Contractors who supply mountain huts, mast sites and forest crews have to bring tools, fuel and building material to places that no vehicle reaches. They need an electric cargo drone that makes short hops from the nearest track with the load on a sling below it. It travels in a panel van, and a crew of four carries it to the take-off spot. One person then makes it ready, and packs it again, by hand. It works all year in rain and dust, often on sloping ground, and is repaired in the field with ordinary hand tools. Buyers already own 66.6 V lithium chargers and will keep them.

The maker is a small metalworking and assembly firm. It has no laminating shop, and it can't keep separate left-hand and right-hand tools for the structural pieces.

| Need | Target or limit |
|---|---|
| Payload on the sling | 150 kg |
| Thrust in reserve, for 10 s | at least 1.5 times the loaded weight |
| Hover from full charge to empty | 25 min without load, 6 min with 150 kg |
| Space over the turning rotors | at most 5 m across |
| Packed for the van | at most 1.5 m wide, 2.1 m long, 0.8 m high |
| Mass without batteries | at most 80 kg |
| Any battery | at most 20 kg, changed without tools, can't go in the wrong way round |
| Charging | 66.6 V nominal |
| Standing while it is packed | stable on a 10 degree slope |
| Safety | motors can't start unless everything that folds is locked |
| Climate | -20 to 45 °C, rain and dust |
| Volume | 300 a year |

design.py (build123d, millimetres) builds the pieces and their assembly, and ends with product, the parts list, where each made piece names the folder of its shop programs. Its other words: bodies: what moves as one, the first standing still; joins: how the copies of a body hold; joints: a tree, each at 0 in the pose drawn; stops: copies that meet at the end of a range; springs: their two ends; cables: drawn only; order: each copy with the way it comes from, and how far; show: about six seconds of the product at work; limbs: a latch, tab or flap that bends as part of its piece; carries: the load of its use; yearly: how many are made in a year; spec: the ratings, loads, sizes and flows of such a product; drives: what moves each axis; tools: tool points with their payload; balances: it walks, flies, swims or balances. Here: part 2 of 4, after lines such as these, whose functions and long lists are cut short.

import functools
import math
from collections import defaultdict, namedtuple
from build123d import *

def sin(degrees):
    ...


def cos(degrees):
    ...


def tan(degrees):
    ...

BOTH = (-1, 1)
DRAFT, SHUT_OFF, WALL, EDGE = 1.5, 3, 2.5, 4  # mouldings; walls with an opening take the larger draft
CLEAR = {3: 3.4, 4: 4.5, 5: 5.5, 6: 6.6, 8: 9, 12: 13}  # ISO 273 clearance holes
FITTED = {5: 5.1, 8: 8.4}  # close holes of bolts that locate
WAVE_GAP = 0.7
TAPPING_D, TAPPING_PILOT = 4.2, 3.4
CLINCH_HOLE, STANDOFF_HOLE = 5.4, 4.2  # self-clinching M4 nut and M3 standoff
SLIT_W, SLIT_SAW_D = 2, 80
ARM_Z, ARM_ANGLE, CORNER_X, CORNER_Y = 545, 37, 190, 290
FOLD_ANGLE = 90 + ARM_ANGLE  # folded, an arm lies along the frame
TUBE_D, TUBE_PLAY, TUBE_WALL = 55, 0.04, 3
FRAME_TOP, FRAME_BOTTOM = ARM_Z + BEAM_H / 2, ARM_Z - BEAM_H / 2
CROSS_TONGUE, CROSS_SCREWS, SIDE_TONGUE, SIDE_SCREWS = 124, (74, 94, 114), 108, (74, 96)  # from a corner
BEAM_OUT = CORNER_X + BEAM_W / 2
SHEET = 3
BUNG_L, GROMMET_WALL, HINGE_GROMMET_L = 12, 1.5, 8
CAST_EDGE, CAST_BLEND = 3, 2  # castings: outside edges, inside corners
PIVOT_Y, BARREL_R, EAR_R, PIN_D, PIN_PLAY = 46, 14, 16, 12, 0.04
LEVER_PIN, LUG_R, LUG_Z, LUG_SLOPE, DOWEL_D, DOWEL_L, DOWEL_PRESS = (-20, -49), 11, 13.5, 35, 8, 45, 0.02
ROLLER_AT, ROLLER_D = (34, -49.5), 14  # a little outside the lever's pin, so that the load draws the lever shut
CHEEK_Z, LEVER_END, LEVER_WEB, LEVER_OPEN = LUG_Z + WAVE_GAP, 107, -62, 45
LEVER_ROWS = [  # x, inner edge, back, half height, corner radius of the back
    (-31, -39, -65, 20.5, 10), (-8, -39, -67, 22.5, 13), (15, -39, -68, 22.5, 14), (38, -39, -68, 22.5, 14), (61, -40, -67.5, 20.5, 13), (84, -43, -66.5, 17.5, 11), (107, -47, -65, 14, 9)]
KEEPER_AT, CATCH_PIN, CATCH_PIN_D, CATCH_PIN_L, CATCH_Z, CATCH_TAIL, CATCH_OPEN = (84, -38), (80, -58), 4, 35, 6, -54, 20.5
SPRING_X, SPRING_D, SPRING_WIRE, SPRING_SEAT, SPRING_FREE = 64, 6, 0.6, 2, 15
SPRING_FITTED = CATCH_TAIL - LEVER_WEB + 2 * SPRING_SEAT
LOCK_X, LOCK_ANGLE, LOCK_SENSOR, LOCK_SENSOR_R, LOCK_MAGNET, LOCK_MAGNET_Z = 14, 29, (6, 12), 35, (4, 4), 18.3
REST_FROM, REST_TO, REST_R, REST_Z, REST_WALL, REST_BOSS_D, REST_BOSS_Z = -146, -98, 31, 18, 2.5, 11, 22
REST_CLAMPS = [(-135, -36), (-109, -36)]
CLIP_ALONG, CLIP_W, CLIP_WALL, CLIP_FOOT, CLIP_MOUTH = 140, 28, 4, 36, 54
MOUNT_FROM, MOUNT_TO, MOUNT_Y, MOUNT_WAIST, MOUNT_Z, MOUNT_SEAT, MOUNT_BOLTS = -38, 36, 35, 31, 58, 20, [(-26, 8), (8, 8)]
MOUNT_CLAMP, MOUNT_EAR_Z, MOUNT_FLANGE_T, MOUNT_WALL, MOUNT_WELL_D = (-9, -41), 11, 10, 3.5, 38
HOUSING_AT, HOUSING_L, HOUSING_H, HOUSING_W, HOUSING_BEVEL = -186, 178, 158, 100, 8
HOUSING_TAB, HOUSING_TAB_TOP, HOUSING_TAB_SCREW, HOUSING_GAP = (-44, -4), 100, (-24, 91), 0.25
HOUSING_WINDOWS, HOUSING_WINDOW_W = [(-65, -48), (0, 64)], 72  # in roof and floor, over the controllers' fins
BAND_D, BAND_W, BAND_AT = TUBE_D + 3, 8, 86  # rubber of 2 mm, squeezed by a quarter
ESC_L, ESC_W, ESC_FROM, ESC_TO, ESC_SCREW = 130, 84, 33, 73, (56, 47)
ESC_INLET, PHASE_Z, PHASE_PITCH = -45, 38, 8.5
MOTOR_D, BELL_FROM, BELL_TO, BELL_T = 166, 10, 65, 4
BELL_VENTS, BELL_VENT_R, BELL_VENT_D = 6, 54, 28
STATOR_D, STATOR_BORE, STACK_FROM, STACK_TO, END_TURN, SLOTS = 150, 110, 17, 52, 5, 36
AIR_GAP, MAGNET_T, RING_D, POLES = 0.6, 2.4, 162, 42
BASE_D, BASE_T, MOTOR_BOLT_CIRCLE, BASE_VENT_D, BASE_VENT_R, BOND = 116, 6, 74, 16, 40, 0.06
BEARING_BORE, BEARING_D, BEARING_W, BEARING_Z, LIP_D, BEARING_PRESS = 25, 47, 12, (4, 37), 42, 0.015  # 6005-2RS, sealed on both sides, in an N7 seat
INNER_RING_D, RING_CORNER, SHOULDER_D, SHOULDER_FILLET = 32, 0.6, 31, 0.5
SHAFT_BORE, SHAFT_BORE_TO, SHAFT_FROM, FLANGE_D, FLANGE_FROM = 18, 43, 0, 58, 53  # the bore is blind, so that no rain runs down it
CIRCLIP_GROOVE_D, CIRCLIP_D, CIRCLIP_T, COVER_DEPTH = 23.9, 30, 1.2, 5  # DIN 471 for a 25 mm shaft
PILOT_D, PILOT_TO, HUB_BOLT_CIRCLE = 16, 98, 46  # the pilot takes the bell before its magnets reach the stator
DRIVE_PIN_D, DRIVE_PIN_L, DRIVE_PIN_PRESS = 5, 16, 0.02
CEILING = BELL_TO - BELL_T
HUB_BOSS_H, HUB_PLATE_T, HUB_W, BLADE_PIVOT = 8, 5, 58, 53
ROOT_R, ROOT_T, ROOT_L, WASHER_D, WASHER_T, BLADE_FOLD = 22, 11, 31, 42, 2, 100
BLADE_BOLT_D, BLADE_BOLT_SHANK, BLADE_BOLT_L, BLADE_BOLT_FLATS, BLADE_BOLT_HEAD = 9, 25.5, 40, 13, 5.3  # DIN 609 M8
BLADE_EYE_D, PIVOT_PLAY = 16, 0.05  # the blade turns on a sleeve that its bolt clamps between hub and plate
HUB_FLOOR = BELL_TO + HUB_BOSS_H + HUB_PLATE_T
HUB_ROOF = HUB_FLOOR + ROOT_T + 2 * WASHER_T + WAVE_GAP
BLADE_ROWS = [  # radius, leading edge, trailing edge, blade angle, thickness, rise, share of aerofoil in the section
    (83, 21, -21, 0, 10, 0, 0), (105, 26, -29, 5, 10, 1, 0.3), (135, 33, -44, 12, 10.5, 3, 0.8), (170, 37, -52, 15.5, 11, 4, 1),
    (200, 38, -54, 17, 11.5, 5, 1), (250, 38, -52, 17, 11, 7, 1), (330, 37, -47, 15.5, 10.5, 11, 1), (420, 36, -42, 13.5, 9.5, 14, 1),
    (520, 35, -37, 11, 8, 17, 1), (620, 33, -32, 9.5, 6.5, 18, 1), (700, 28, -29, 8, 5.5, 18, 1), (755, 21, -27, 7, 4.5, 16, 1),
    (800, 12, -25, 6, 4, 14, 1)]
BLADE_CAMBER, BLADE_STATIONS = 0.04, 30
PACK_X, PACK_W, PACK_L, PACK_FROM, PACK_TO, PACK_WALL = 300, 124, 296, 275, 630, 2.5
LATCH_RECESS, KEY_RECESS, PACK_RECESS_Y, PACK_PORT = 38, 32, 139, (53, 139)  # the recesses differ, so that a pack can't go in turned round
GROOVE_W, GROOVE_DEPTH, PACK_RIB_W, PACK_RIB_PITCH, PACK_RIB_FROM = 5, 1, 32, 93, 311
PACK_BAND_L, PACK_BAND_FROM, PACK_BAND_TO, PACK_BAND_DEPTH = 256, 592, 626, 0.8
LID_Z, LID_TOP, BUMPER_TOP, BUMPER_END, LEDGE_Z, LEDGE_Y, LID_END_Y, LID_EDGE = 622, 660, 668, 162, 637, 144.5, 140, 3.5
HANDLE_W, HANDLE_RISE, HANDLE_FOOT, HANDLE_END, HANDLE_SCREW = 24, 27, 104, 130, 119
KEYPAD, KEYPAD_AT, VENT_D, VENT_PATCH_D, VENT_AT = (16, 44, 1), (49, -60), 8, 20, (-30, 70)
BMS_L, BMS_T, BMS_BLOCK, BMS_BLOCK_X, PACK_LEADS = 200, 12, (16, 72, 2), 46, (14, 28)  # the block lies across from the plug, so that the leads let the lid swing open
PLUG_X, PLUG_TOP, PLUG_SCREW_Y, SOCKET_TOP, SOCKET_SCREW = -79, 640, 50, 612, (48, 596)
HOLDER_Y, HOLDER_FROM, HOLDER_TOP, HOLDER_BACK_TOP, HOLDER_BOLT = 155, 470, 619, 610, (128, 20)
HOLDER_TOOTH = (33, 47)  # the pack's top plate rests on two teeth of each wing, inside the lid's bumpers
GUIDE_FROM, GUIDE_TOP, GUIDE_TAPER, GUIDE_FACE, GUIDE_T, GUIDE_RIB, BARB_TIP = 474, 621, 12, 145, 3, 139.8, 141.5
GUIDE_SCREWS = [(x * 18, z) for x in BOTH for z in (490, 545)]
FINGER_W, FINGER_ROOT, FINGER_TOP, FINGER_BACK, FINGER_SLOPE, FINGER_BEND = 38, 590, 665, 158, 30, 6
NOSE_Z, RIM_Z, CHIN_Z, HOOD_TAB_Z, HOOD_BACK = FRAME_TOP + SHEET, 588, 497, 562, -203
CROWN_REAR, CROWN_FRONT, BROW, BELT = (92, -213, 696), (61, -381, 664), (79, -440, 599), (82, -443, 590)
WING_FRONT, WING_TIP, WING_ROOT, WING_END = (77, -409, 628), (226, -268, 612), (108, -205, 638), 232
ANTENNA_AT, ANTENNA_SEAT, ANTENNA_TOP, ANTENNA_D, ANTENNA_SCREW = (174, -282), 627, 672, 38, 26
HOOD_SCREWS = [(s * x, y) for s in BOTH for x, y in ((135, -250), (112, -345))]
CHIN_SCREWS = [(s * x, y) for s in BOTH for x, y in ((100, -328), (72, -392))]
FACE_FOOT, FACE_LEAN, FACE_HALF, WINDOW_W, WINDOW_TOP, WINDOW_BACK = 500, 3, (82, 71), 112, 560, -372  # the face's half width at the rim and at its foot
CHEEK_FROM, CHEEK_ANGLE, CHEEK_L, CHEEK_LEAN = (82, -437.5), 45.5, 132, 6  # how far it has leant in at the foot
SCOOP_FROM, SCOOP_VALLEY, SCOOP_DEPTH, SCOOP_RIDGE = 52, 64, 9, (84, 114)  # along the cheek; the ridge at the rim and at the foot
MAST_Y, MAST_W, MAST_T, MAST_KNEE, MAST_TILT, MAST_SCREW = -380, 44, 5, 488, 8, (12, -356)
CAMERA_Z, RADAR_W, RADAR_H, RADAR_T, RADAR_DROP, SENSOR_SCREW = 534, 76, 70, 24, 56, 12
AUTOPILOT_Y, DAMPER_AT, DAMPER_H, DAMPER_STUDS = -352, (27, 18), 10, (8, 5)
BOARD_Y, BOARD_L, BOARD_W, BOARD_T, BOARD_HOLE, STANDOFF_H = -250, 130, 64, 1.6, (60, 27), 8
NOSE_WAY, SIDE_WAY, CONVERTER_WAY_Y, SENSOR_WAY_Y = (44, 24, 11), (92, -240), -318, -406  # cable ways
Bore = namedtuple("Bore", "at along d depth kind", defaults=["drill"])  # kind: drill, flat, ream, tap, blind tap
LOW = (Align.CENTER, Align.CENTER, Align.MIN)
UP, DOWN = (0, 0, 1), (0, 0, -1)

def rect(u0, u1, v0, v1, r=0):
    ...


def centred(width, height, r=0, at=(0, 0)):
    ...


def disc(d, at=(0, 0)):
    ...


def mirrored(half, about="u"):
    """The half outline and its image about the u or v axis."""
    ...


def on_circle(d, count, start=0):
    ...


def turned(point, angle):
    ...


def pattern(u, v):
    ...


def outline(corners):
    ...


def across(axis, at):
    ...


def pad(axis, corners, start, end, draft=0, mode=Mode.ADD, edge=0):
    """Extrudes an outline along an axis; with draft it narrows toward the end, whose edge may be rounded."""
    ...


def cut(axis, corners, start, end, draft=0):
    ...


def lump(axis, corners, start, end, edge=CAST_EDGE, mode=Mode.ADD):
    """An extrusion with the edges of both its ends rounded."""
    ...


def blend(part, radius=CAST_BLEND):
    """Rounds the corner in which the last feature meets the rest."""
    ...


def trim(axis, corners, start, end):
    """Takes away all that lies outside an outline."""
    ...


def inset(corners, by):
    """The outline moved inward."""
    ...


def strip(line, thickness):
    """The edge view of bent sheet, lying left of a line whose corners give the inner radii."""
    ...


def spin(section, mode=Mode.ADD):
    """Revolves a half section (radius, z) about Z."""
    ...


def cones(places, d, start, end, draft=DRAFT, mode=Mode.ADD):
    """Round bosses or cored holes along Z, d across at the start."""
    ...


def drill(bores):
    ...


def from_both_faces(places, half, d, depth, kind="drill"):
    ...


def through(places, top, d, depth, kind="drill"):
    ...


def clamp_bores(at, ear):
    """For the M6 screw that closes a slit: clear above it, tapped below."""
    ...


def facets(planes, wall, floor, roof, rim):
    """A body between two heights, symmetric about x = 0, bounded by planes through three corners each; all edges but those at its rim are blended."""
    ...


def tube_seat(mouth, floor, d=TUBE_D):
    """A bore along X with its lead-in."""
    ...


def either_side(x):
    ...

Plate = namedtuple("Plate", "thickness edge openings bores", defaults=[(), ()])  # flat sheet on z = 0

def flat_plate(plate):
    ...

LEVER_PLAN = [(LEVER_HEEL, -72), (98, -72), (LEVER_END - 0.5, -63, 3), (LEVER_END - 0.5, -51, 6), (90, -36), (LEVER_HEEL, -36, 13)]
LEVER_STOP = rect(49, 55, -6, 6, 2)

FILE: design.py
LEVER_CHANNELS = [rect(-45, 48, -CHEEK_Z, CHEEK_Z, 4), mirrored([(56, 16, 4), (LEVER_END + 12, 8.5, 4)])]
LEVER_WINDOW = rect(72, 102, -CATCH_Z - 0.5, CATCH_Z + 0.5, 2.5)
LEVER_SEATS = [Bore((SPRING_X, LEVER_WEB, 0), (0, -1, 0), SPRING_D + 1, SPRING_SEAT), Bore((LOCK_X, -38, LOCK_MAGNET_Z), (0, -1, 0), LOCK_MAGNET[0] + 0.2, LOCK_MAGNET[1] + 1.2)]
LEVER_BORES = [Bore((*at, DOWEL_L / 2 + 1), DOWN, d - DOWEL_PRESS, DOWEL_L + 2, "ream") for at, d in ((LEVER_PIN, DOWEL_D), (ROLLER_AT, DOWEL_D), (CATCH_PIN, CATCH_PIN_D))]


def hollow_lever(mode=Mode.SUBTRACT):
    for channel in LEVER_CHANNELS:
        lump("Y", channel, LEVER_WEB, -20, 1, mode)


@functools.cache
def lever_body():
    """The lever without its pins' holes."""
    with BuildPart() as body:
        loft([across("X", x) * outline(mirrored([(back, half, r), (inner, half, 1.5)])) for x, inner, back, half, r in LEVER_ROWS])
        trim("Z", LEVER_PLAN, -30, 30)
        pad("Y", LEVER_STOP, KEEPER_AT[1], -45)
        hollow_lever()
        cut("Y", LEVER_WINDOW, LEVER_WEB, -72)
        drill(LEVER_SEATS)
    return body.part


def make_latch_lever():
    with BuildPart() as lever:
        add(lever_body())
        drill(LEVER_BORES)
    return lever.part


ROLLER_L, ROLLER_BORE, ROLLER_CHAMFER = 2 * LUG_Z - 1, DOWEL_D + 0.05, 0.5


def make_latch_roller():
    with BuildPart() as roller:
        Cylinder(ROLLER_D / 2, ROLLER_L)
        chamfer(roller.edges().filter_by(GeomType.CIRCLE), ROLLER_CHAMFER)
        Hole(ROLLER_BORE / 2)
    return roller.part


CATCH_PLAN = [(58, -49, 1), (58, CATCH_TAIL), (72, CATCH_TAIL, 2), (75, -65.5, 2), (99, -65.5, 1), (99, LEVER_WEB, 1.6), (105, LEVER_WEB), (105, -59, 1),
              (87, -57, 4), (84, -52.5, 2), (76.5, -52.5, 1.6), (76.5, -45.6, 1.6), (81, -45.6), (81, -44), (76.5, -39.5, 1), (71, -39.5, 1), (70, -49, 2)]
CATCH_BORES = [Bore((*CATCH_PIN, CATCH_Z), DOWN, CATCH_PIN_D + 0.05, 2 * CATCH_Z, "ream"), Bore((SPRING_X, CATCH_TAIL, 0), (0, 1, 0), SPRING_D + 1, SPRING_SEAT, "flat")]


def make_safety_catch():
    with BuildPart() as catch:
        pad("Z", CATCH_PLAN, -CATCH_Z, CATCH_Z)
        drill(CATCH_BORES)
    return catch.part


def make_catch_spring():
    with BuildPart() as spring:
        spin(rect(SPRING_D / 2 - SPRING_WIRE, SPRING_D / 2, 0, SPRING_FITTED))
    return spring.part


def folded(x, y, r=0):
    """Where a point of the outer arm lies when it is folded."""
    u, v = turned((x, y - PIVOT_Y), FOLD_ANGLE)
    return u, v + PIVOT_Y, r


REST_PLAN = [(REST_FROM + 2, 12, 4), (REST_FROM + 2, 104, 60), (-104, 150, 40), folded(CLIP_ALONG + CLIP_W / 2, CLIP_FOOT, 3.5), folded(CLIP_ALONG - CLIP_W / 2, CLIP_FOOT, 3.5),
             (REST_TO - 2, 116, 60), (REST_TO - 2, 12, 4)]
REST_POCKET = [(REST_FROM + 2 + REST_WALL, REST_R + 2, 4), (REST_FROM + 2 + REST_WALL, 103, 57), (-93, 157, 4), (-81, 144, 4), (REST_TO - 2 - REST_WALL, 117, 63), (REST_TO - 2 - REST_WALL, REST_R + 2, 4)]
REST_FLANGE = rect(REST_CLAMPS[0][0], REST_CLAMPS[1][0], REST_CLAMPS[0][1] - REST_BOSS_D / 2, -24)
REST_SLIT = rect(REST_FROM - SLIT_SAW_D, REST_TO + SLIT_SAW_D, -TUBE_D / 2 + 2 - SLIT_SAW_D, -TUBE_D / 2 + 2, SLIT_SAW_D / 2)
REST_BORES = through(REST_CLAMPS, REST_BOSS_Z, CLEAR[5], 2 * REST_BOSS_Z)
CLIP_BORE = Bore((*folded(CLIP_ALONG, CLIP_FOOT)[:2], 0), (-sin(FOLD_ANGLE), cos(FOLD_ANGLE), 0), 5, 11, "blind tap")


@functools.cache
def rest_body():
    """The rest without its bores."""
    with BuildPart() as body:
        lump("X", disc(2 * REST_R), REST_FROM, REST_TO, 1)
        lump("Z", REST_PLAN, -REST_Z, REST_Z, 1.5)
        for s in BOTH:
            lump("Z", REST_POCKET, s * REST_WALL / 2, s * (REST_Z + 5), CAST_BLEND, Mode.SUBTRACT)
        for x, y in REST_CLAMPS:
            lump("Z", rect(x - REST_BOSS_D / 2, x + REST_BOSS_D / 2, y - REST_BOSS_D / 2, -12, REST_BOSS_D / 2), -REST_BOSS_Z, REST_BOSS_Z, 0.5)
        pad("Z", REST_FLANGE, -5, 5)
    return body.part


def make_arm_rest():
    with BuildPart() as rest:
        add(rest_body())
        tube_seat(REST_FROM, REST_TO)
        cut("Z", REST_SLIT, -SLIT_W / 2, SLIT_W / 2)
        drill([*REST_BORES, CLIP_BORE])
    return rest.part


# ---------------------------------------------------------------- arm end
MOTOR_SCREWS, HUB_SCREWS = on_circle(MOTOR_BOLT_CIRCLE, 4, 45), on_circle(HUB_BOLT_CIRCLE, 4, 45)
TUBE_BORE, MOUNT_FLOOR, MOUNT_ROOF, MOUNT_INSIDE = TUBE_D - 2 * TUBE_WALL, MOUNT_TO - MOUNT_WALL, MOUNT_Z - MOUNT_FLANGE_T, MOUNT_WAIST - MOUNT_WALL
MOUNT_SECTION = mirrored(mirrored([(MOUNT_WAIST, 34, 20), (MOUNT_Y, 45, 12), (MOUNT_Y, MOUNT_Z, 5)], "v"))
MOUNT_ROOM = [*mirrored([(MOUNT_INSIDE, MOUNT_WAIST / cos(45) - MOUNT_INSIDE, 2.5), (MOUNT_INSIDE, MOUNT_ROOF, 4)], "v"), (0, MOUNT_WAIST / cos(45), MOUNT_WAIST)]
MOUNT_EAR = rect(MOUNT_CLAMP[0] - 8, MOUNT_CLAMP[0] + 8, MOUNT_CLAMP[1] - 8, -14, 8)
MOUNT_SLITS = [  # along the whole side and on across the end wall, so that the far side alone has to bend
    rect(MOUNT_FROM - SLIT_SAW_D, MOUNT_TO + SLIT_SAW_D, 1 - TUBE_BORE / 2 - SLIT_SAW_D, 1 - TUBE_BORE / 2, SLIT_SAW_D / 2),
    rect(MOUNT_FLOOR - 1, MOUNT_FLOOR - 1 + SLIT_SAW_D, -MOUNT_Y - SLIT_SAW_D, 50, SLIT_SAW_D / 2)]
MOUNT_BORES = [*from_both_faces(MOTOR_SCREWS, MOUNT_Z, 6, MOUNT_FLANGE_T + 4, "blind tap"), *clamp_bores(MOUNT_CLAMP, MOUNT_EAR_Z)]
MOUNT_JIG = [Bore((x, s * MOUNT_WAIST, z), (0, -s, 0), FITTED[5], 8) for x, z in MOUNT_BOLTS for s in BOTH]


def core_out_mount(mode=Mode.SUBTRACT):
    for s in BOTH:
        lump("X", [(y, s * z, r) for y, z, r in MOUNT_ROOM], MOUNT_FLOOR, MOUNT_FROM - 50, CAST_BLEND, mode)


@functools.cache
def mount_body():
    """The mount without its bores: a sleeve between two flanges, in a waisted skin."""
    with BuildPart() as body:
        lump("X", MOUNT_SECTION, MOUNT_FROM - 10, MOUNT_TO, 4.5)
        cut("X", centred(200, 200), MOUNT_FROM, MOUNT_FROM - 10)
        lump("Z", MOUNT_EAR, -MOUNT_EAR_Z, MOUNT_EAR_Z, CAST_BLEND)
        blend(body)
        core_out_mount()
    return body.part


def make_motor_mount():
    with BuildPart() as mount:
        add(mount_body())
        for s in BOTH:
            cut("Z", disc(BEARING_D), s * (MOUNT_Z - COVER_DEPTH), s * MOUNT_Z)
            cones([(0, 0)], BEARING_D + 1.6, s * MOUNT_Z, s * (MOUNT_Z - 0.8), 45, Mode.SUBTRACT)
            cut("Z", disc(MOUNT_WELL_D), s * (MOUNT_ROOF - 0.5), s * MOUNT_Z)
        tube_seat(MOUNT_FROM, MOUNT_SEAT)
        lump("X", disc(TUBE_BORE + 2), 0, MOUNT_FLOOR, 1, Mode.SUBTRACT)
        drill([*MOUNT_BORES, *MOUNT_JIG])
        for slit in MOUNT_SLITS:
            cut("Z", slit, -SLIT_W / 2, SLIT_W / 2)
    return mount.part


HOUSING_EDGE = mirrored([(-HOUSING_L / 2, HOUSING_H / 2, 14), (HOUSING_L / 2 - 16, HOUSING_H / 2, 14), (HOUSING_L / 2, HOUSING_H / 2 - 16, 14)])
HOUSING_EAR, HOUSING_BOSS = HOUSING_GAP + 1.5 * WALL, 18  # floors of the wells for the screw and for its boss
HOUSING_VENTS = [centred(92, 12, 5.5, (4, 0)), *[centred(4.5, 18, 2, (-22 + 9 * k, s * 33)) for k in range(8) for s in BOTH]]


@functools.cache
def housing_body(wall=0):
    """One side of a controller housing: X along the arm, Y up, Z to the side."""
    shoulder, edge = HOUSING_W / 2 - HOUSING_BEVEL - wall * tan(22.5), inset(HOUSING_EDGE, wall)
    with BuildPart() as body:
        pad("Z", edge, HOUSING_GAP, shoulder, SHUT_OFF)
        pad("Z", inset(edge, (shoulder - HOUSING_GAP) * tan(SHUT_OFF)), shoulder, HOUSING_W / 2 - wall, 45)
        fillet([edge for level in body.edges().filter_by(Plane.XY).group_by(Axis.Z)[1:] for edge in level], EDGE - wall)
        pad("Z", inset(rect(*HOUSING_TAB, -HOUSING_TAB_TOP, HOUSING_TAB_TOP, 5), wall), HOUSING_GAP, HOUSING_W / 2 - 3 - wall, DRAFT)
        cones(pattern(*ESC_SCREW), 9.5 + 2 * wall, ESC_W / 2 + WALL - wall, HOUSING_W / 2, -3, Mode.SUBTRACT)
        for s, floor in ((1, HOUSING_EAR), (-1, HOUSING_BOSS)):
            cones([(HOUSING_TAB_SCREW[0], s * HOUSING_TAB_SCREW[1])], 9 + 2 * wall, floor - 1.5 * wall, HOUSING_W / 2, -0.7, Mode.SUBTRACT)
    return body.part


def make_controller_cover():
    nut_boss = [(HOUSING_TAB_SCREW[0], -HOUSING_TAB_SCREW[1])]
    with BuildPart() as cover:
        add(housing_body())
        add(housing_body(WALL), mode=Mode.SUBTRACT)
        cones(nut_boss, 8, HOUSING_GAP, HOUSING_BOSS - 1, -1)
        cones(nut_boss, TAPPING_PILOT + 0.1, 0, HOUSING_BOSS - WALL, 0.5, Mode.SUBTRACT)
        cones([HOUSING_TAB_SCREW], CLEAR[4] + 0.1, 0, 5, 0.5, Mode.SUBTRACT)
        cones(pattern(*ESC_SCREW), CLEAR[4] + 0.1, ESC_W / 2, HOUSING_W / 2, 0.5, Mode.SUBTRACT)
        for vent in HOUSING_VENTS:
            cut("Z", vent, HOUSING_W / 2 - WALL, HOUSING_W / 2, 3)
        for start, end in HOUSING_WINDOWS:
            window = [(start, 0), (end, 0), (end - 2, HOUSING_WINDOW_W / 2, 4), (start + 2, HOUSING_WINDOW_W / 2, 4)]
            for s in BOTH:
                cut("Y", window, s * ESC_TO, s * HOUSING_H / 2)
        cut("X", disc(BAND_D), -HOUSING_L, HOUSING_L)
        cut("X", mirrored([(PHASE_Z + 8, 0), (PHASE_Z + 6, PHASE_PITCH + 6, 3)], "v"), HOUSING_L / 2 - 8, HOUSING_L)
    return cover.part


# ---------------------------------------------------------------- motor and propeller
BASE_VENTS = on_circle(2 * BASE_VENT_R, 4)
BASE_POCKET = [(28, BASE_T, 2), (51.5, BASE_T, 2), (52.7, STACK_TO + 2), (26.8, STACK_TO + 2)]
BASE_BORES = through(MOTOR_SCREWS, BASE_T, CLEAR[6], BASE_T)
BASE_SEAT_R, BEARING_TOP = (STATOR_BORE - BOND) / 2, BEARING_Z[1] + BEARING_W
BASE_OUTSIDE = [(BASE_SEAT_R - 0.8, STACK_TO), (BASE_SEAT_R, STACK_TO - 0.8), (BASE_SEAT_R, STACK_FROM), (BASE_D / 2 - 1, STACK_FROM), (BASE_D / 2, STACK_FROM - 1)]
BEARING_SEAT_R = (BEARING_D - BEARING_PRESS) / 2
BASE_BEARING_SEAT = [(BEARING_SEAT_R + 0.8, 0), (BEARING_SEAT_R, 0.8), (BEARING_SEAT_R, BEARING_TOP), (LIP_D / 2, BEARING_TOP), (LIP_D / 2, STACK_TO)]


def core_out_base():
    spin(BASE_POCKET, Mode.SUBTRACT)
    cones(BASE_VENTS, BASE_VENT_D - 0.1, -1, BASE_T, -3, Mode.SUBTRACT)


def make_motor_base():
    with BuildPart() as base:
        spin([*BASE_OUTSIDE, (BASE_D / 2, 0), *BASE_BEARING_SEAT])
        core_out_base()
        drill(BASE_BORES)
    return base.part


DRIVE_PIN_AT = (HUB_BOLT_CIRCLE / 2, 0)
BELL_BORES = [*through(HUB_SCREWS, BELL_TO, CLEAR[6], BELL_T), *through([DRIVE_PIN_AT], BELL_TO, FITTED[DRIVE_PIN_D], BELL_T)]
BELL_VENT_PLACES, RING_SEAT_R, BELL_BEVEL = on_circle(2 * BELL_VENT_R, BELL_VENTS, 30), (RING_D + BOND) / 2, 3
BELL_OUTSIDE = [(MOTOR_D / 2 - BELL_BEVEL, BELL_TO), (MOTOR_D / 2, BELL_TO - BELL_BEVEL), (MOTOR_D / 2, BELL_FROM)]
BELL_INSIDE = [(RING_SEAT_R + 0.5, BELL_FROM), (RING_SEAT_R, BELL_FROM + 0.5), (RING_SEAT_R, STACK_TO), (RING_D / 2 - 2, STACK_TO), (RING_D / 2 - 2, CEILING, 2),
               (PILOT_D / 2 + 0.5, CEILING), (PILOT_D / 2, CEILING + 0.5), (PILOT_D / 2, BELL_TO)]


def core_out_bell():
    cones(BELL_VENT_PLACES, BELL_VENT_D, CEILING - 1, BELL_TO + 1, 3, Mode.SUBTRACT)


def make_motor_bell():
    with BuildPart() as bell:
        spin([*BELL_OUTSIDE, *BELL_INSIDE])
        core_out_bell()
        drill(BELL_BORES)
    return bell.part


SHAFT_BORES = [*through(HUB_SCREWS, CEILING, 6, CEILING - FLANGE_FROM, "tap"), *through([DRIVE_PIN_AT], CEILING, DRIVE_PIN_D - DRIVE_PIN_PRESS, CEILING - FLANGE_FROM, "ream")]
JOURNAL_R, SPIGOT_R = (BEARING_BORE + 0.01) / 2, (PILOT_D - 0.03) / 2  # bearing seats k5
CIRCLIP_GROOVE = (BEARING_Z[0] - CIRCLIP_T - 0.1, BEARING_Z[0])
SHAFT_JOURNAL = [(JOURNAL_R - 0.5, SHAFT_FROM), (JOURNAL_R, SHAFT_FROM + 0.5), (JOURNAL_R, BEARING_TOP, SHOULDER_FILLET), (SHOULDER_D / 2, BEARING_TOP),
                 (SHOULDER_D / 2, FLANGE_FROM, 2), (FLANGE_D / 2, FLANGE_FROM)]
SHAFT_SPIGOT = [(SPIGOT_R - 1, PILOT_TO), (SPIGOT_R, PILOT_TO - 1), (SPIGOT_R, CEILING), (FLANGE_D / 2, CEILING)]


def make_motor_shaft():
    with BuildPart() as shaft:
        spin([(0, SHAFT_FROM), *SHAFT_JOURNAL, *SHAFT_SPIGOT[::-1], (0, PILOT_TO)])
        spin([(0, SHAFT_FROM), (SHAFT_BORE / 2, SHAFT_FROM), (SHAFT_BORE / 2, SHAFT_BORE_TO), (0, SHAFT_BORE_TO + SHAFT_BORE / 2 * tan(20))], Mode.SUBTRACT)
        spin(rect(CIRCLIP_GROOVE_D / 2, BEARING_BORE, *CIRCLIP_GROOVE), Mode.SUBTRACT)
        drill(SHAFT_BORES)
    return shaft.part


SPACER_R, SPACER_L = (BEARING_D - 0.1) / 2, BEARING_Z[1] - BEARING_Z[0] - BEARING_W
SPACER_OUTSIDE = [(SPACER_R - 0.4, SPACER_L), (SPACER_R, SPACER_L - 0.4), (SPACER_R, 0)]


def make_bearing_spacer():
    with BuildPart() as spacer:
        spin([(LIP_D / 2, 0), (LIP_D / 2, SPACER_L), *SPACER_OUTSIDE])
    return spacer.part


SHAFT_SPACER_R = (BEARING_BORE + 0.2) / 2
SHAFT_SPACER_BORE = [(SHAFT_SPACER_R + 0.6, SPACER_L), (SHAFT_SPACER_R, SPACER_L - 0.6), (SHAFT_SPACER_R, 0)]


def make_shaft_spacer():
    """As long as the outer spacer; it backs the upper inner ring while the shaft is pressed in."""
    with BuildPart() as spacer:
        spin([(SHOULDER_D / 2, 0), (SHOULDER_D / 2, SPACER_L), *SHAFT_SPACER_BORE])
    return spacer.part


COVER_PRESS_R, COVER_PILOT_R, COVER_FLOOR, COVER_BACK = BEARING_SEAT_R + 0.025, (BEARING_D - 0.06) / 2, -2, 0.2 - COVER_DEPTH
COVER_SPIGOT = [(COVER_PRESS_R - 0.5, BEARING_Z[0]), (COVER_PRESS_R, BEARING_Z[0] - 0.5)]
COVER_PILOT = [(COVER_PILOT_R - 0.5, COVER_BACK), (COVER_PILOT_R, COVER_BACK + 0.5), (COVER_PILOT_R, -0.8), (COVER_PRESS_R, 0)]
COVER_RECESS = [(LIP_D / 2, BEARING_Z[0]), (LIP_D / 2, COVER_FLOOR), (0, COVER_FLOOR)]


def make_bearing_cover():
    """Pressed into the base behind the bearings; its other half pilots the motor on the mount."""
    with BuildPart() as cover:
        spin([(0, COVER_BACK), *COVER_PILOT, *COVER_SPIGOT[::-1], *COVER_RECESS])
    return cover.part


def stop_face(y):
    """x of the hub's block where a fully folded blade's neck lies against it."""
    return BLADE_PIVOT - (ROOT_R - y * cos(BLADE_FOLD)) / sin(BLADE_FOLD)


HUB_EDGE = mirrored([(-BLADE_PIVOT - ROOT_R, 20, 18), (-24, HUB_W / 2, 30), (24, HUB_W / 2, 30), (BLADE_PIVOT + ROOT_R, 20, 18)])
HUB_BLOCK = mirrored([(-stop_face(12) + 0.6, 8), (-stop_face(12), 12), (-stop_face(25), 25, 3), (stop_face(25), 25, 3), (stop_face(12), 12), (stop_face(12) - 0.6, 8)])
HEAD_STOP = BLADE_PIVOT - BLADE_BOLT_FLATS / 2 - 0.2  # the boss's ends keep the bolts' heads from turning
HUB_BOSS = mirrored([(-HEAD_STOP, 9, 2), (-18, HUB_W / 2 - 2, 20), (18, HUB_W / 2 - 2, 20), (HEAD_STOP, 9, 2)])
BLADE_BOLTS = either_side(BLADE_PIVOT)
HUB_BORES = [*through(HUB_SCREWS, HUB_ROOF, CLEAR[6], HUB_ROOF - BELL_TO), Bore((0, 0, HUB_ROOF), DOWN, PILOT_D, HUB_ROOF - BELL_TO, "ream"),
             *through(BLADE_BOLTS, HUB_FLOOR, BLADE_BOLT_D, HUB_PLATE_T, "ream"), Bore((*DRIVE_PIN_AT, BELL_TO), UP, FITTED[DRIVE_PIN_D], FLANGE_FROM + DRIVE_PIN_L + 1 - BELL_TO)]
HUB_PLATE = Plate(HUB_PLATE_T, HUB_EDGE, [disc(PILOT_D + 1), *[disc(CLEAR[6], at) for at in HUB_SCREWS]], through(BLADE_BOLTS, HUB_PLATE_T, BLADE_BOLT_D + 0.1, HUB_PLATE_T, "ream"))
FRICTION_WASHER = Plate(WASHER_T, disc(WASHER_D), [disc(BLADE_EYE_D + 0.4)])


def make_propeller_hub():
    with BuildPart() as hub:
        pad("Z", HUB_EDGE, HUB_FLOOR - HUB_PLATE_T, HUB_FLOOR)
        pad("Z", HUB_BLOCK, HUB_FLOOR, HUB_ROOF)
        pad("Z", HUB_BOSS, BELL_TO, HUB_FLOOR - HUB_PLATE_T)
        drill(HUB_BORES)
    return hub.part


def make_hub_plate():
    return flat_plate(HUB_PLATE)


def make_friction_washer():
    return flat_plate(FRICTION_WASHER)


PIVOT_SLEEVE_R, PIVOT_BORE_R, PIVOT_SLEEVE_L = (BLADE_EYE_D - PIVOT_PLAY) / 2, (BLADE_BOLT_D + 0.1) / 2, HUB_ROOF - HUB_FLOOR
PIVOT_SLEEVE_OUTSIDE = [(PIVOT_SLEEVE_R - 0.4, PIVOT_SLEEVE_L), (PIVOT_SLEEVE_R, PIVOT_SLEEVE_L - 0.4), (PIVOT_SLEEVE_R, 0)]


def make_pivot_sleeve():
    with BuildPart() as sleeve:
        spin([(PIVOT_BORE_R, 0), (PIVOT_BORE_R, PIVOT_SLEEVE_L), *PIVOT_SLEEVE_OUTSIDE])
    return sleeve.part


# The blades are bought in balanced pairs: carbon laminate hot-moulded on a foam core, with its fibres looped round a bushed eye.
AEROFOIL = [  # along the chord; shares of the thickness in the aerofoil and at the neck
    (0, 0, 0), (0.025, 0.44, 0.5), (0.1, 0.78, 0.88), (0.22, 0.97, 1), (0.38, 0.98, 1), (0.57, 0.8, 1), (0.78, 0.47, 0.92), (1, 0.07, 0.5)]
BLADE_ROOT = [(-ROOT_R, -ROOT_R, ROOT_R), (ROOT_L, -ROOT_R), (ROOT_L, ROOT_R), (-ROOT_R, ROOT_R, ROOT_R)]


def blade_row(radius):
    """The sizes at any radius, on curves that pass through the rows and never overshoot them."""
    rates = [[(v - u) / (b[0] - a[0]) for u, v in zip(a, b)] for a, b in zip(BLADE_ROWS, BLADE_ROWS[1:])]
    slopes = [rates[0], *([2 * p * q / (p + q) if p * q > 0 else 0 for p, q in zip(a, b)] for a, b in zip(rates, rates[1:])), rates[-1]]
    k = max(i for i, row in enumerate(BLADE_ROWS[:-1]) if row[0] <= radius)
    step = BLADE_ROWS[k + 1][0] - BLADE_ROWS[k][0]
    t = (radius - BLADE_ROWS[k][0]) / step
    return [a + (b - a) * t * t * (3 - 2 * t) + step * t * (1 - t) * (p * (1 - t) - q * t) for a, b, p, q in zip(BLADE_ROWS[k], BLADE_ROWS[k + 1], slopes[k], slopes[k + 1])]


def blade_section(radius, leading, trailing, angle, thickness, rise, share):
    """From the trailing edge over the back, round the nose, and home along the face."""
    chord, points = leading - trailing, []
    for side, stations in ((1, AEROFOIL[::-1]), (-1, AEROFOIL[1:])):
        for t, foil, neck in stations:
            y = leading - chord * t
            middle = rise + y * tan(angle) + 4 * share * BLADE_CAMBER * chord * t * (1 - t)
            points.append(Vector(radius - BLADE_PIVOT, y, middle + side * thickness * (share * foil + (1 - share) * neck) / 2))
    return Face(Wire([Edge.make_spline(points, parameters=list(range(len(points)))), Edge.make_line(points[-1], points[0])]))


def make_blade(clockwise=False):
    """X along the span from the pivot; the leading edge of an anticlockwise blade is on +Y."""
    first, last = BLADE_ROWS[0][0], BLADE_ROWS[-1][0]
    with BuildPart() as blade:
        loft([blade_section(*blade_row(first + (last - first) * k / BLADE_STATIONS)) for k in range(BLADE_STATIONS + 1)])
        pad("Z", BLADE_ROOT, -ROOT_T / 2, ROOT_T / 2)
        drill(through([(0, 0)], ROOT_T / 2, BLADE_EYE_D, ROOT_T))
        if clockwise:
            mirror(about=Plane.XZ, mode=Mode.REPLACE)
    return blade.part

# ---------------------------------------------------------------- battery and its holder
def both_ends(quarter):
    """An outline from its corners in the first quadrant, taken anticlockwise, for the recess at the key's end and at the latch's."""
    return mirrored(quarter(KEY_RECESS), "v") + [(-x, -y, r) for x, y, r in mirrored(quarter(LATCH_RECESS), "v")]


PACK_EDGE = both_ends(lambda recess: [(PACK_W / 2, PACK_L / 2, 7), (recess + 2, PACK_L / 2, 3), (recess, PACK_RECESS_Y, 1)])
PACK_ROOM = both_ends(lambda recess: [
    (PACK_W / 2 - PACK_WALL, PACK_PORT[1] - 5, 1), (PACK_PORT[0] - 5, PACK_PORT[1] - 5, 2), (PACK_PORT[0] - 5, PACK_L / 2 - PACK_WALL, 1),
    (recess + 4.5, PACK_L / 2 - PACK_WALL, 1), (recess + 2.5, PACK_RECESS_Y - PACK_WALL, 3)])
PACK_RIBS = [(y - PACK_RIB_W / 2, y + PACK_RIB_W / 2) for y in (-PACK_RIB_PITCH, 0, PACK_RIB_PITCH)]
PACK_GROOVES = [
    *[rect(y - GROOVE_W / 2, y + GROOVE_W / 2, PACK_RIB_FROM, PACK_BAND_FROM + GROOVE_W, GROOVE_W / 2) for rib in PACK_RIBS for y in rib],
    *[rect(y0 - GROOVE_W / 2, y1 + GROOVE_W / 2, PACK_RIB_FROM, PACK_RIB_FROM + GROOVE_W, GROOVE_W / 2) for y0, y1 in PACK_RIBS],
    *[centred(GROOVE_W, PACK_TO - PACK_FROM + 2 * GROOVE_W, GROOVE_W / 2, (s * PACK_RIB_PITCH / 2, (PACK_FROM + PACK_TO) / 2)) for s in BOTH]]
PACK_BAND = rect(-PACK_BAND_L / 2, PACK_BAND_L / 2, PACK_BAND_FROM, PACK_BAND_TO, 6)
PACK_BORES = [Bore((x, y, z), way, 4, 15, "blind tap") for x, y in pattern(*PACK_PORT) for z, way in ((PACK_FROM, UP), (PACK_TO, DOWN))]
PACK_HOLES, PLATE_TOP, EAR_END = [disc(CLEAR[4], at) for at in pattern(*PACK_PORT)], PACK_TO + SHEET, HOLDER_Y + SHEET
BMS_WAY = (BMS_BLOCK[0] + 2 * GROMMET_WALL, BMS_BLOCK[1] + 2 * GROMMET_WALL, BMS_BLOCK[2] + GROMMET_WALL)
PACK_FLOOR = Plate(SHEET, PACK_EDGE, PACK_HOLES)
PACK_TOP = Plate(SHEET, mirrored(mirrored([(PACK_W / 2, EAR_END, 4), (KEY_RECESS, EAR_END, 3), (KEY_RECESS, PACK_RECESS_Y, 1)], "v")), [
    *PACK_HOLES, centred(*BMS_WAY, (BMS_BLOCK_X, 0)), disc(VENT_D, VENT_AT)])


def make_battery_sleeve():
    with BuildPart() as sleeve:
        pad("Z", PACK_EDGE, PACK_FROM, PACK_TO)
        cut("Z", PACK_ROOM, PACK_FROM, PACK_TO)
        cut("X", PACK_BAND, PACK_W / 2 - PACK_BAND_DEPTH, PACK_W / 2)
        for groove in PACK_GROOVES:
            cut("X", groove, PACK_W / 2 - GROOVE_DEPTH, PACK_W / 2)
        drill(PACK_BORES)
    return sleeve.part


def make_battery_top():
    """It closes the cells' room under the lid, and its ears carry the pack"""
    return flat_plate(PACK_TOP)


def make_battery_floor():
    return flat_plate(PACK_FLOOR)


PLUG_SCREWS, HANDLE_SCREWS = [(PLUG_X, s * PLUG_SCREW_Y) for s in BOTH], [(0, s * HANDLE_SCREW) for s in BOTH]


@functools.cache
def lid_body(wall=0):
    with BuildPart() as body:
        pad("Z", inset(centred(PACK_W + 9, 2 * LID_END_Y, 6), wall), LID_Z, LID_TOP - wall, SHUT_OFF, edge=LID_EDGE - wall)
        pad("Z", inset(centred(PACK_W - 20, 2 * LEDGE_Y, 4), wall), LID_Z, LEDGE_Z - wall, DRAFT)
        pad("Z", inset(rect(-115, -40, -75, 75, 10), wall), LID_Z, LID_TOP - 2 - wall, 3, edge=LID_EDGE - wall)
        for at in pattern(49, BUMPER_END - 31):
            pad("Z", inset(centred(42, 62, 7, at), wall), LID_Z, BUMPER_TOP - wall, DRAFT, edge=LID_EDGE - wall)
        cut("Z", inset(centred(64, 160, 20), -wall), LID_TOP - 9 - wall, LID_TOP, -25)
        cones(pattern(*PACK_PORT), 9 + 2 * wall, PLATE_TOP + WALL - wall, BUMPER_TOP, -DRAFT, Mode.SUBTRACT)
    return body.part


def make_battery_lid():
    with BuildPart() as lid:
        add(lid_body())
        add(lid_body(WALL), mode=Mode.SUBTRACT)
        cut("X", mirrored([(96, LID_Z), (92, PACK_TO - 2)], "v"), PACK_W / 2, PACK_W)
        cones(PLUG_SCREWS, 8, PLUG_TOP, LID_TOP - 3, -1)
        cones(PLUG_SCREWS, TAPPING_PILOT + 0.1, PLUG_TOP, LID_TOP - 4.5, 0.5, Mode.SUBTRACT)
        cones(pattern(*PACK_PORT), CLEAR[4] + 0.1, PLATE_TOP, PLATE_TOP + WALL, 0.5, Mode.SUBTRACT)
        cones(HANDLE_SCREWS, CLEAR[5] + 0.1, LID_TOP - WALL, LID_TOP, 0.5, Mode.SUBTRACT)
        cones([KEYPAD_AT], 8, LID_TOP - WALL, LID_TOP, 0.5, Mode.SUBTRACT)
    return lid.part


HANDLE_LINE = mirrored([(-HANDLE_END, 0), (-HANDLE_FOOT, 0, SHEET), (-45, HANDLE_RISE, 150)], "v")


def make_battery_handle():
    with BuildPart() as handle:
        pad("X", strip(HANDLE_LINE, SHEET), -HANDLE_W / 2, HANDLE_W / 2)
        drill(through(HANDLE_SCREWS, SHEET, CLEAR[5], SHEET))
    return handle.part


HOLDER_END = PACK_X + HOLDER_TOOTH[1]
HOLDER_LINE = mirrored([(HOLDER_END, -HOLDER_Y), (BEAM_OUT + SHEET, -HOLDER_Y, SHEET)])
HOLDER_BACK_OPENINGS = [  # y, z
    *[disc(CLEAR[6], (y, ARM_Z + z)) for y, z in pattern(*HOLDER_BOLT)], *[disc(CLEAR[5], (s * SOCKET_SCREW[0], SOCKET_SCREW[1])) for s in BOTH],
    rect(-38, 38, FRAME_TOP, 604, 6), *[rect(*sorted((s * 12, s * 105)), 484, 565, 12) for s in BOTH]]
HOLDER_WING_HOLES = [(PACK_X + x, z) for x, z in GUIDE_SCREWS]
HOLDER_NOTCH = rect(-110, 110, HOLDER_BACK_TOP, PACK_TO, 6)
HOLDER_CREST = [  # a wing's top edge from its end inward: x, z
    (HOLDER_END, PACK_TO, 1), (PACK_X + HOLDER_TOOTH[0], PACK_TO, 1), (PACK_X + HOLDER_TOOTH[0], HOLDER_TOP, 2), (PACK_X - HOLDER_TOOTH[0], HOLDER_TOP, 2),
    (PACK_X - HOLDER_TOOTH[0], PACK_TO, 1), (PACK_X - HOLDER_TOOTH[1], PACK_TO, 1), (PACK_X - HOLDER_TOOTH[1], HOLDER_TOP, 2)]


def make_battery_holder():
    with BuildPart() as holder:
        pad("Z", strip(HOLDER_LINE, SHEET), HOLDER_FROM, PACK_TO)
        trim("Y", [(BEAM_OUT - 1, HOLDER_FROM), (HOLDER_END, HOLDER_FROM), *HOLDER_CREST, (BEAM_OUT - 1, HOLDER_TOP)], -EAR_END, EAR_END)
        for opening in (HOLDER_NOTCH, *HOLDER_BACK_OPENINGS):
            cut("X", opening, BEAM_OUT, BEAM_OUT + SHEET)
        drill([Bore((x, -EAR_END, z), (0, 1, 0), CLEAR[4], 2 * EAR_END) for x, z in HOLDER_WING_HOLES])
    return holder.part


Guide = namedtuple("Guide", "half edge tip")  # half its width, its outline, and how near its head comes to the battery's middle
LATCH_HALF, KEY_HALF, TAPER_FROM, NECK_TOP = LATCH_RECESS + 0.5, KEY_RECESS + 0.5, GUIDE_TOP - GUIDE_TAPER, LEDGE_Z + 4
LATCH_GUIDE = Guide(LATCH_HALF, mirrored([
    (LATCH_HALF, GUIDE_FROM, 4), (LATCH_HALF, TAPER_FROM, 4), (LATCH_HALF - GUIDE_TAPER, GUIDE_TOP, 2), (FINGER_W / 2 + 4, GUIDE_TOP, 2),
    (FINGER_W / 2 + 4, FINGER_ROOT, 1.9), (FINGER_W / 2, FINGER_ROOT, 1.9), (FINGER_W / 2, NECK_TOP)], "v"), BARB_TIP)
KEY_GUIDE = Guide(KEY_HALF, mirrored([
    (KEY_HALF, GUIDE_FROM, 4), (KEY_HALF, TAPER_FROM, 4), (FINGER_W / 2, TAPER_FROM + KEY_HALF - FINGER_W / 2, 4), (FINGER_W / 2, NECK_TOP)], "v"), GUIDE_FACE)
BARB_Z, RIB_TOP, SLOPE_L = LEDGE_Z + 0.5, TAPER_FROM - 4, 48
GUIDE_SLOPE = [(NECK_TOP, -BARB_TIP), (NECK_TOP + SLOPE_L, -BARB_TIP), (NECK_TOP + SLOPE_L, -BARB_TIP - SLOPE_L * tan(FINGER_SLOPE))]


@functools.cache
def guide_head(tip, wall=0):
    """Its slope leads the pack in and lets the lid pass."""
    with BuildPart() as head:
        pad("Z", inset(rect(-FINGER_W / 2 - 1, FINGER_W / 2 + 1, BARB_Z, FINGER_TOP, 3), wall), -tip, wall - FINGER_BACK, DRAFT)
        if not wall:
            cut("X", GUIDE_SLOPE, -FINGER_W, FINGER_W)
    return head.part


def pack_guide(kind):
    """X across the battery, Y up, Z toward the battery, whose middle is at z = 0."""
    back = -GUIDE_FACE - GUIDE_T
    with BuildPart() as guide:
        pad("Z", kind.edge, -GUIDE_FACE, back)
        for s in BOTH:
            pad("Z", centred(3, RIB_TOP - GUIDE_FROM - 7, 1.2, (s * (kind.half - 2.5), (RIB_TOP + GUIDE_FROM + 7) / 2)), -GUIDE_FACE, -GUIDE_RIB, 3)
        cut("X", [(RIB_TOP + 1, 0.5 - GUIDE_FACE), (RIB_TOP + 1, 1 - GUIDE_RIB), (RIB_TOP - 20, 1 - GUIDE_RIB)], -PACK_W, PACK_W)
        cones(GUIDE_SCREWS, 9, back, -HOLDER_Y, 3)
        cones(GUIDE_SCREWS, 9, -GUIDE_FACE, -BARB_TIP, 3)
        add(guide_head(kind.tip))
        add(guide_head(kind.tip, WALL), mode=Mode.SUBTRACT)
        cones(GUIDE_SCREWS, TAPPING_PILOT + 0.1, -BARB_TIP, -HOLDER_Y, 0.5, Mode.SUBTRACT)
    return guide.part


def make_battery_guide():
    """Its spring finger is the pack's one latch: a thumb holds it back while the other hand lifts."""
    return pack_guide(LATCH_GUIDE)


def make_key_guide():
    return pack_guide(KEY_GUIDE)


# ---------------------------------------------------------------- nose
def level(a, b):
    """Three corners of a facet that runs straight across the nose."""
    return a, b, (0, *a[1:])


def face_y(z):
    return BROW[1] - (BROW[2] - z) * tan(FACE_LEAN)


NOSE_FRONT = [level(CROWN_FRONT, BROW), level(BROW, (BROW[0], face_y(HOOD_TAB_Z), HOOD_TAB_Z)), level(CROWN_REAR, (CROWN_REAR[0], HOOD_BACK, RIM_Z))]
POD = [*NOSE_FRONT, level(CROWN_REAR, CROWN_FRONT), (CROWN_REAR, CROWN_FRONT, WING_ROOT)]
WINGS = [*NOSE_FRONT, (WING_FRONT, WING_TIP, WING_ROOT), (WING_FRONT, WING_TIP, BELT), (WING_TIP, (WING_END, WING_TIP[1], HOOD_TAB_Z), (WING_TIP[0], HOOD_BACK, WING_TIP[2]))]
FACE = mirrored([(WINDOW_W / 2 - 4, WINDOW_TOP, 9), (WINDOW_W / 2, FACE_FOOT, 2), (FACE_HALF[1], FACE_FOOT, 6), (FACE_HALF[0], RIM_Z - 1), (FACE_HALF[0] - 4, RIM_Z + 3)], "v")
BELOW_RIM = mirrored([(300, -150), (300, -211), (222, -211), (222, -266), (300, -266), (300, -500)], "v")  # all but the wings' tabs
ANTENNAS = [(s * ANTENNA_AT[0], ANTENNA_AT[1]) for s in BOTH]
ANTENNA_SCREWS = [(x + s * math.copysign(ANTENNA_SCREW, x) * cos(45), y + s * ANTENNA_SCREW * sin(45)) for x, y in ANTENNAS for s in BOTH]


@functools.cache
def hood_body(wall=0):
    with BuildPart() as body:
        add(facets(POD, wall, WING_TIP[2], CROWN_REAR[2] + 5, WING_TIP[2]))
        add(facets(WINGS, wall, HOOD_TAB_Z, CROWN_REAR[2], HOOD_TAB_Z))
        for x, y in ANTENNAS:
            seat = [(x + u, y + v, r) for u, v, r in (turned(c, math.copysign(45, x)) for c in centred(68, 44, 20))]
            pad("Z", inset(seat, wall), ANTENNA_SEAT - wall, ANTENNA_SEAT - 24, -5)
    return body.part


def on_face(front, back):
    """The side view of what lies between two depths behind the hood's face."""
    return [(face_y(z) + depth, z) for z, depth in ((CHIN_Z - 5, front), (CHIN_Z - 5, back), (BROW[2], back), (BROW[2], front))]


def make_hood():
    """Its face runs on down from the brow, round the camera's window."""
    with BuildPart() as hood:
        add(hood_body())
        add(hood_body(WALL), mode=Mode.SUBTRACT)
        cut("Z", BELOW_RIM, RIM_Z, HOOD_TAB_Z, -SHUT_OFF)
        with BuildPart():
            pad("Y", FACE, face_y(FACE_FOOT) - 5, BROW[1] + 5)
            pad("X", on_face(0, WALL), -100, 100, mode=Mode.INTERSECT)
        with BuildPart(mode=Mode.PRIVATE) as bosses:
            cones(HOOD_SCREWS, 8, NOSE_Z, CROWN_FRONT[2], -0.5)
            cones(HOOD_SCREWS, TAPPING_PILOT + 0.3, NOSE_Z, NOSE_Z + 40, 0.5, Mode.SUBTRACT)
            cones(ANTENNA_SCREWS, 7.5, ANTENNA_SEAT - 10, ANTENNA_SEAT, -1)
            add(hood_body(WALL / 2), mode=Mode.INTERSECT)
        add(bosses.part)
        cones(ANTENNA_SCREWS, TAPPING_PILOT + 0.1, ANTENNA_SEAT - 10, ANTENNA_SEAT, 0.5, Mode.SUBTRACT)
        cones(ANTENNAS, 14, ANTENNA_SEAT - WALL, ANTENNA_SEAT, 3, Mode.SUBTRACT)
    return hood.part


def on_cheek(along, depth, z):
    x, y = turned((along, depth), CHEEK_ANGLE)
    return CHEEK_FROM[0] + x, CHEEK_FROM[1] + y, z


CHIN_TOP, CHIN_SILL, CHIN_BACK, CHIN_FRONT = RIM_Z - 0.5, FRAME_TOP - 0.5, -309, -462
CHIN_NOTCH = rect(-250, 250, CHIN_BACK - 8, CHIN_BACK + 80)  # the nose plate passes over its back wall
CHIN_ENDS = [level((50, CHIN_FRONT, CHIN_TOP), (50, CHIN_FRONT + 6, CHIN_Z)), level((50, CHIN_BACK, CHIN_TOP), (50, CHIN_BACK - 5, CHIN_Z))]
SCOOP_FOOT, RIDGE = on_cheek(SCOOP_VALLEY, SCOOP_DEPTH, CHIN_TOP), (on_cheek(SCOOP_RIDGE[0], 0, CHIN_TOP), on_cheek(SCOOP_RIDGE[1], CHEEK_LEAN, CHIN_Z))
JAW = [*CHIN_ENDS, (on_cheek(0, 0, CHIN_TOP), on_cheek(SCOOP_FROM, 0, CHIN_TOP), on_cheek(0, CHEEK_LEAN, CHIN_Z)),
       (on_cheek(SCOOP_FROM, 0, CHIN_TOP), SCOOP_FOOT, on_cheek(SCOOP_VALLEY, SCOOP_DEPTH + 2, CHIN_Z))]
CHEEKS = [*CHIN_ENDS, (*RIDGE, SCOOP_FOOT), (*RIDGE, on_cheek(CHEEK_L, 3, CHIN_TOP)), ((176, -345, CHIN_TOP), (148, CHIN_BACK, CHIN_TOP), (172, -345, CHIN_Z))]


@functools.cache
def chin_body(wall=0):
    """Jaw and cheeks meet in a scoop on each side."""
    with BuildPart() as body:
        add(facets(JAW, wall, CHIN_Z + wall, CHIN_TOP, CHIN_TOP))
        add(facets(CHEEKS, wall, CHIN_Z + wall, CHIN_TOP, CHIN_TOP))
        cones(CHIN_SCREWS, 9.5 + 2 * wall, FRAME_TOP - WALL + wall, CHIN_Z, -1, Mode.SUBTRACT)
    return body.part


def make_chin():
    """The hood's face closes its front."""
    with BuildPart() as chin:
        add(chin_body())
        add(chin_body(WALL), mode=Mode.SUBTRACT)
        cut("X", on_face(-40, WALL + 0.5), -120, 120)
        cut("Z", rect(2 - WINDOW_W / 2, WINDOW_W / 2 - 2, CHIN_FRONT, WINDOW_BACK, 6), CHIN_Z, CHIN_Z + 2 * WALL, -SHUT_OFF)
        cut("Z", CHIN_NOTCH, CHIN_SILL, RIM_Z, -2 * SHUT_OFF)
        cones(CHIN_SCREWS, CLEAR[4] + 0.1, FRAME_TOP, FRAME_TOP - WALL, 0.5, Mode.SUBTRACT)
    return chin.part


NOSE_BOLTS = [(s * (CORNER_X - a), -CORNER_Y) for s in BOTH for a in CROSS_SCREWS]
DAMPERS, BOARD_HOLES = [(x, AUTOPILOT_Y + y) for x, y in pattern(*DAMPER_AT)], [(x, BOARD_Y + y) for x, y in pattern(*BOARD_HOLE)]
MAST_SCREWS = [(s * MAST_SCREW[0], MAST_SCREW[1]) for s in BOTH]
NOSE_WAYS = [(0, CONVERTER_WAY_Y, 0), (0, SENSOR_WAY_Y, 0), *[(s * SIDE_WAY[0], SIDE_WAY[1], 90) for s in BOTH]]  # x, y, angle
NOSE_PLATE = Plate(SHEET, mirrored([(148, HOOD_BACK - 7, 8), (148, -270, 8), (136, -284, 8), (136, -352, 8), (66, -428, 8)], "v"), [
    *[disc(d, at) for d, spots in ((CLEAR[8], NOSE_BOLTS), (CLEAR[4], HOOD_SCREWS), (CLEAR[3], DAMPERS), (STANDOFF_HOLE, BOARD_HOLES), (CLINCH_HOLE, CHIN_SCREWS + MAST_SCREWS)) for at in spots],
    *[[(x + u, y + v, r) for u, v, r in (turned(c, angle) for c in centred(*NOSE_WAY))] for x, y, angle in NOSE_WAYS]])


def make_nose_plate():
    return flat_plate(NOSE_PLATE)


MAST_DROP = RADAR_DROP + SENSOR_SCREW + 10
MAST_LINE = [(MAST_Y - MAST_DROP * sin(MAST_TILT), MAST_KNEE - MAST_DROP * cos(MAST_TILT)), (MAST_Y, MAST_KNEE, 1.5 * MAST_T), (MAST_Y, FRAME_TOP - MAST_T, 1.5 * MAST_T), (MAST_SCREW[1] + 9, FRAME_TOP - MAST_T)]
CAMERA_FRAME = Plane((0, MAST_Y - MAST_T, CAMERA_Z), x_dir=(1, 0, 0), z_dir=(0, -1, 0)).location
RADAR_FRAME = Pos(0, MAST_Y, MAST_KNEE) * Rot(90 - MAST_TILT, 0, 0) * Pos(0, -RADAR_DROP, MAST_T)
SENSOR_SCREWS = either_side(SENSOR_SCREW)


def make_sensor_bracket():
    with BuildPart() as bracket:
        pad("X", strip(MAST_LINE, MAST_T), -MAST_W / 2, MAST_W / 2)
        drill(through(MAST_SCREWS, FRAME_TOP, CLEAR[4], MAST_T))
        for seat in (Plane(CAMERA_FRAME), Plane(RADAR_FRAME)):
            drill([Bore(seat.from_local_coords(at), -seat.z_dir, CLEAR[4], MAST_T) for at in SENSOR_SCREWS])
    return bracket.part


HUB_BOARD = Plate(BOARD_T, centred(BOARD_L, BOARD_W, 3), [disc(3.2, at) for at in pattern(*BOARD_HOLE)])


def make_signal_hub_board():
    return flat_plate(HUB_BOARD)


# ---------------------------------------------------------------- bought parts
CAP_HEAD = {4: 7, 5: 8.5, 6: 10, 8: 13}  # ISO 4762
BUTTON_HEAD = {3: 5.7, 4: 7.6, 5: 9.5, 6: 10.5, 8: 14}  # ISO 7380
LOCK_NUT = {3: (5.5, 2.4, 4), 5: (8, 4.7, 6.2), 6: (10, 5.2, 7), 8: (13, 6.8, 9.2), 12: (18, 10.8, 14.4)}  # ISO 7040: across flats, hexagon, overall
PIN_WASHER, HANDLE_WASHER = (6.4, 18, 1.6), (5.3, 15, 1.2)  # ISO 7093
LEVER_WAVE, BLADE_WAVE = (8.4, 15, WAVE_GAP), (17, 30, WAVE_GAP)
KEY = {3: 2, 4: 3, 5: 4, 6: 5, 8: 6}


def key_socket(top, size, depth):
    extrude(Plane.XY.offset(top) * outline(on_circle(size / cos(30), 6)), depth, dir=DOWN, mode=Mode.SUBTRACT)


def shank(d, length):
    tip = min(0.12 * d, 0.6)
    return [(d / 2, 0), (d / 2, tip - length), (d / 2 - tip, -length), (0, -length)]


def make_cap_screw(d, length):
    r = CAP_HEAD[d] / 2
    with BuildPart() as screw:
        spin([(0, d), (0.9 * r, d), (r, 0.9 * d), (r, 0), *shank(d, length)])
        key_socket(d, KEY[d], 0.55 * d)
    return screw.part


def make_button_screw(d, length):
    r, high = BUTTON_HEAD[d] / 2, 0.55 * d
    with BuildPart() as screw:
        spin([(0, high), (0.42 * r, high), (0.9 * r, 0.4 * high), (r, 0.15 * high), (r, 0), *shank(d, length)])
        key_socket(high, 0.6 * d, 0.6 * high)
    return screw.part


def make_tapping_screw(length):
    r = TAPPING_D / 2
    with BuildPart() as screw:
        spin([(0, 3.5), (2.6, 3.5), (4, 2), (4, 0), (r, 0), (r, 3.4 - length), (0.4, -length), (0, -length)])
        key_socket(3.5, 2.8, 1.9)
    return screw.part


def make_lock_nut(d):
    flats, hexagon, high = LOCK_NUT[d]
    with BuildPart() as nut:
        pad("Z", on_circle(flats / cos(30), 6), 0, hexagon)
        spin([(0, hexagon), (0.47 * flats, hexagon), (0.4 * flats, high), (0, high)])
        Hole(d / 2)
    return nut.part


def make_set_screw(d, length, point_d):
    with BuildPart() as screw:
        spin([(0, 0), (d / 2, 0), (d / 2, (d - point_d) / 2 - length), (point_d / 2, -length), (0, -length)])
        key_socket(0, d / 2, d / 2.5)
    return screw.part


def make_clinch_nut():
    with BuildPart() as nut:
        spin([(2, -0.9), (CLINCH_HOLE / 2, -0.9), (CLINCH_HOLE / 2, 0), (3.95, 0), (3.95, 2), (2, 2)])
    return nut.part


def make_ring(bore, outside, height):
    with BuildPart() as ring:
        spin(rect(bore / 2, outside / 2, 0, height))
    return ring.part


def make_disc(d, height):
    with BuildPart() as part:
        Cylinder(d / 2, height, align=LOW)
    return part.part


def make_dowel(d, length):
    with BuildPart() as pin:
        Cylinder(d / 2, length, align=LOW)
        chamfer(pin.edges().filter_by(GeomType.CIRCLE), d / 10)
    return pin.part


Shoulder = namedtuple("Shoulder", "d length head_d head_h thread thread_l")  # ISO 7379, z = 0 under the head
KEEPER = Shoulder(6, 8, 10, 4.5, 5, 9.5)


def make_shoulder_screw(s):
    r = s.d / 2 - 0.015
    with BuildPart() as screw:
        spin([(0, s.head_h), (s.head_d / 2 - 0.5, s.head_h), (s.head_d / 2, s.head_h - 0.5), (s.head_d / 2, 0), (r, 0), (r, -s.length),
              *[(x, z - s.length) for x, z in shank(s.thread, s.thread_l)]])
        key_socket(s.head_h, s.d / 2, s.head_h / 2)
    return screw.part
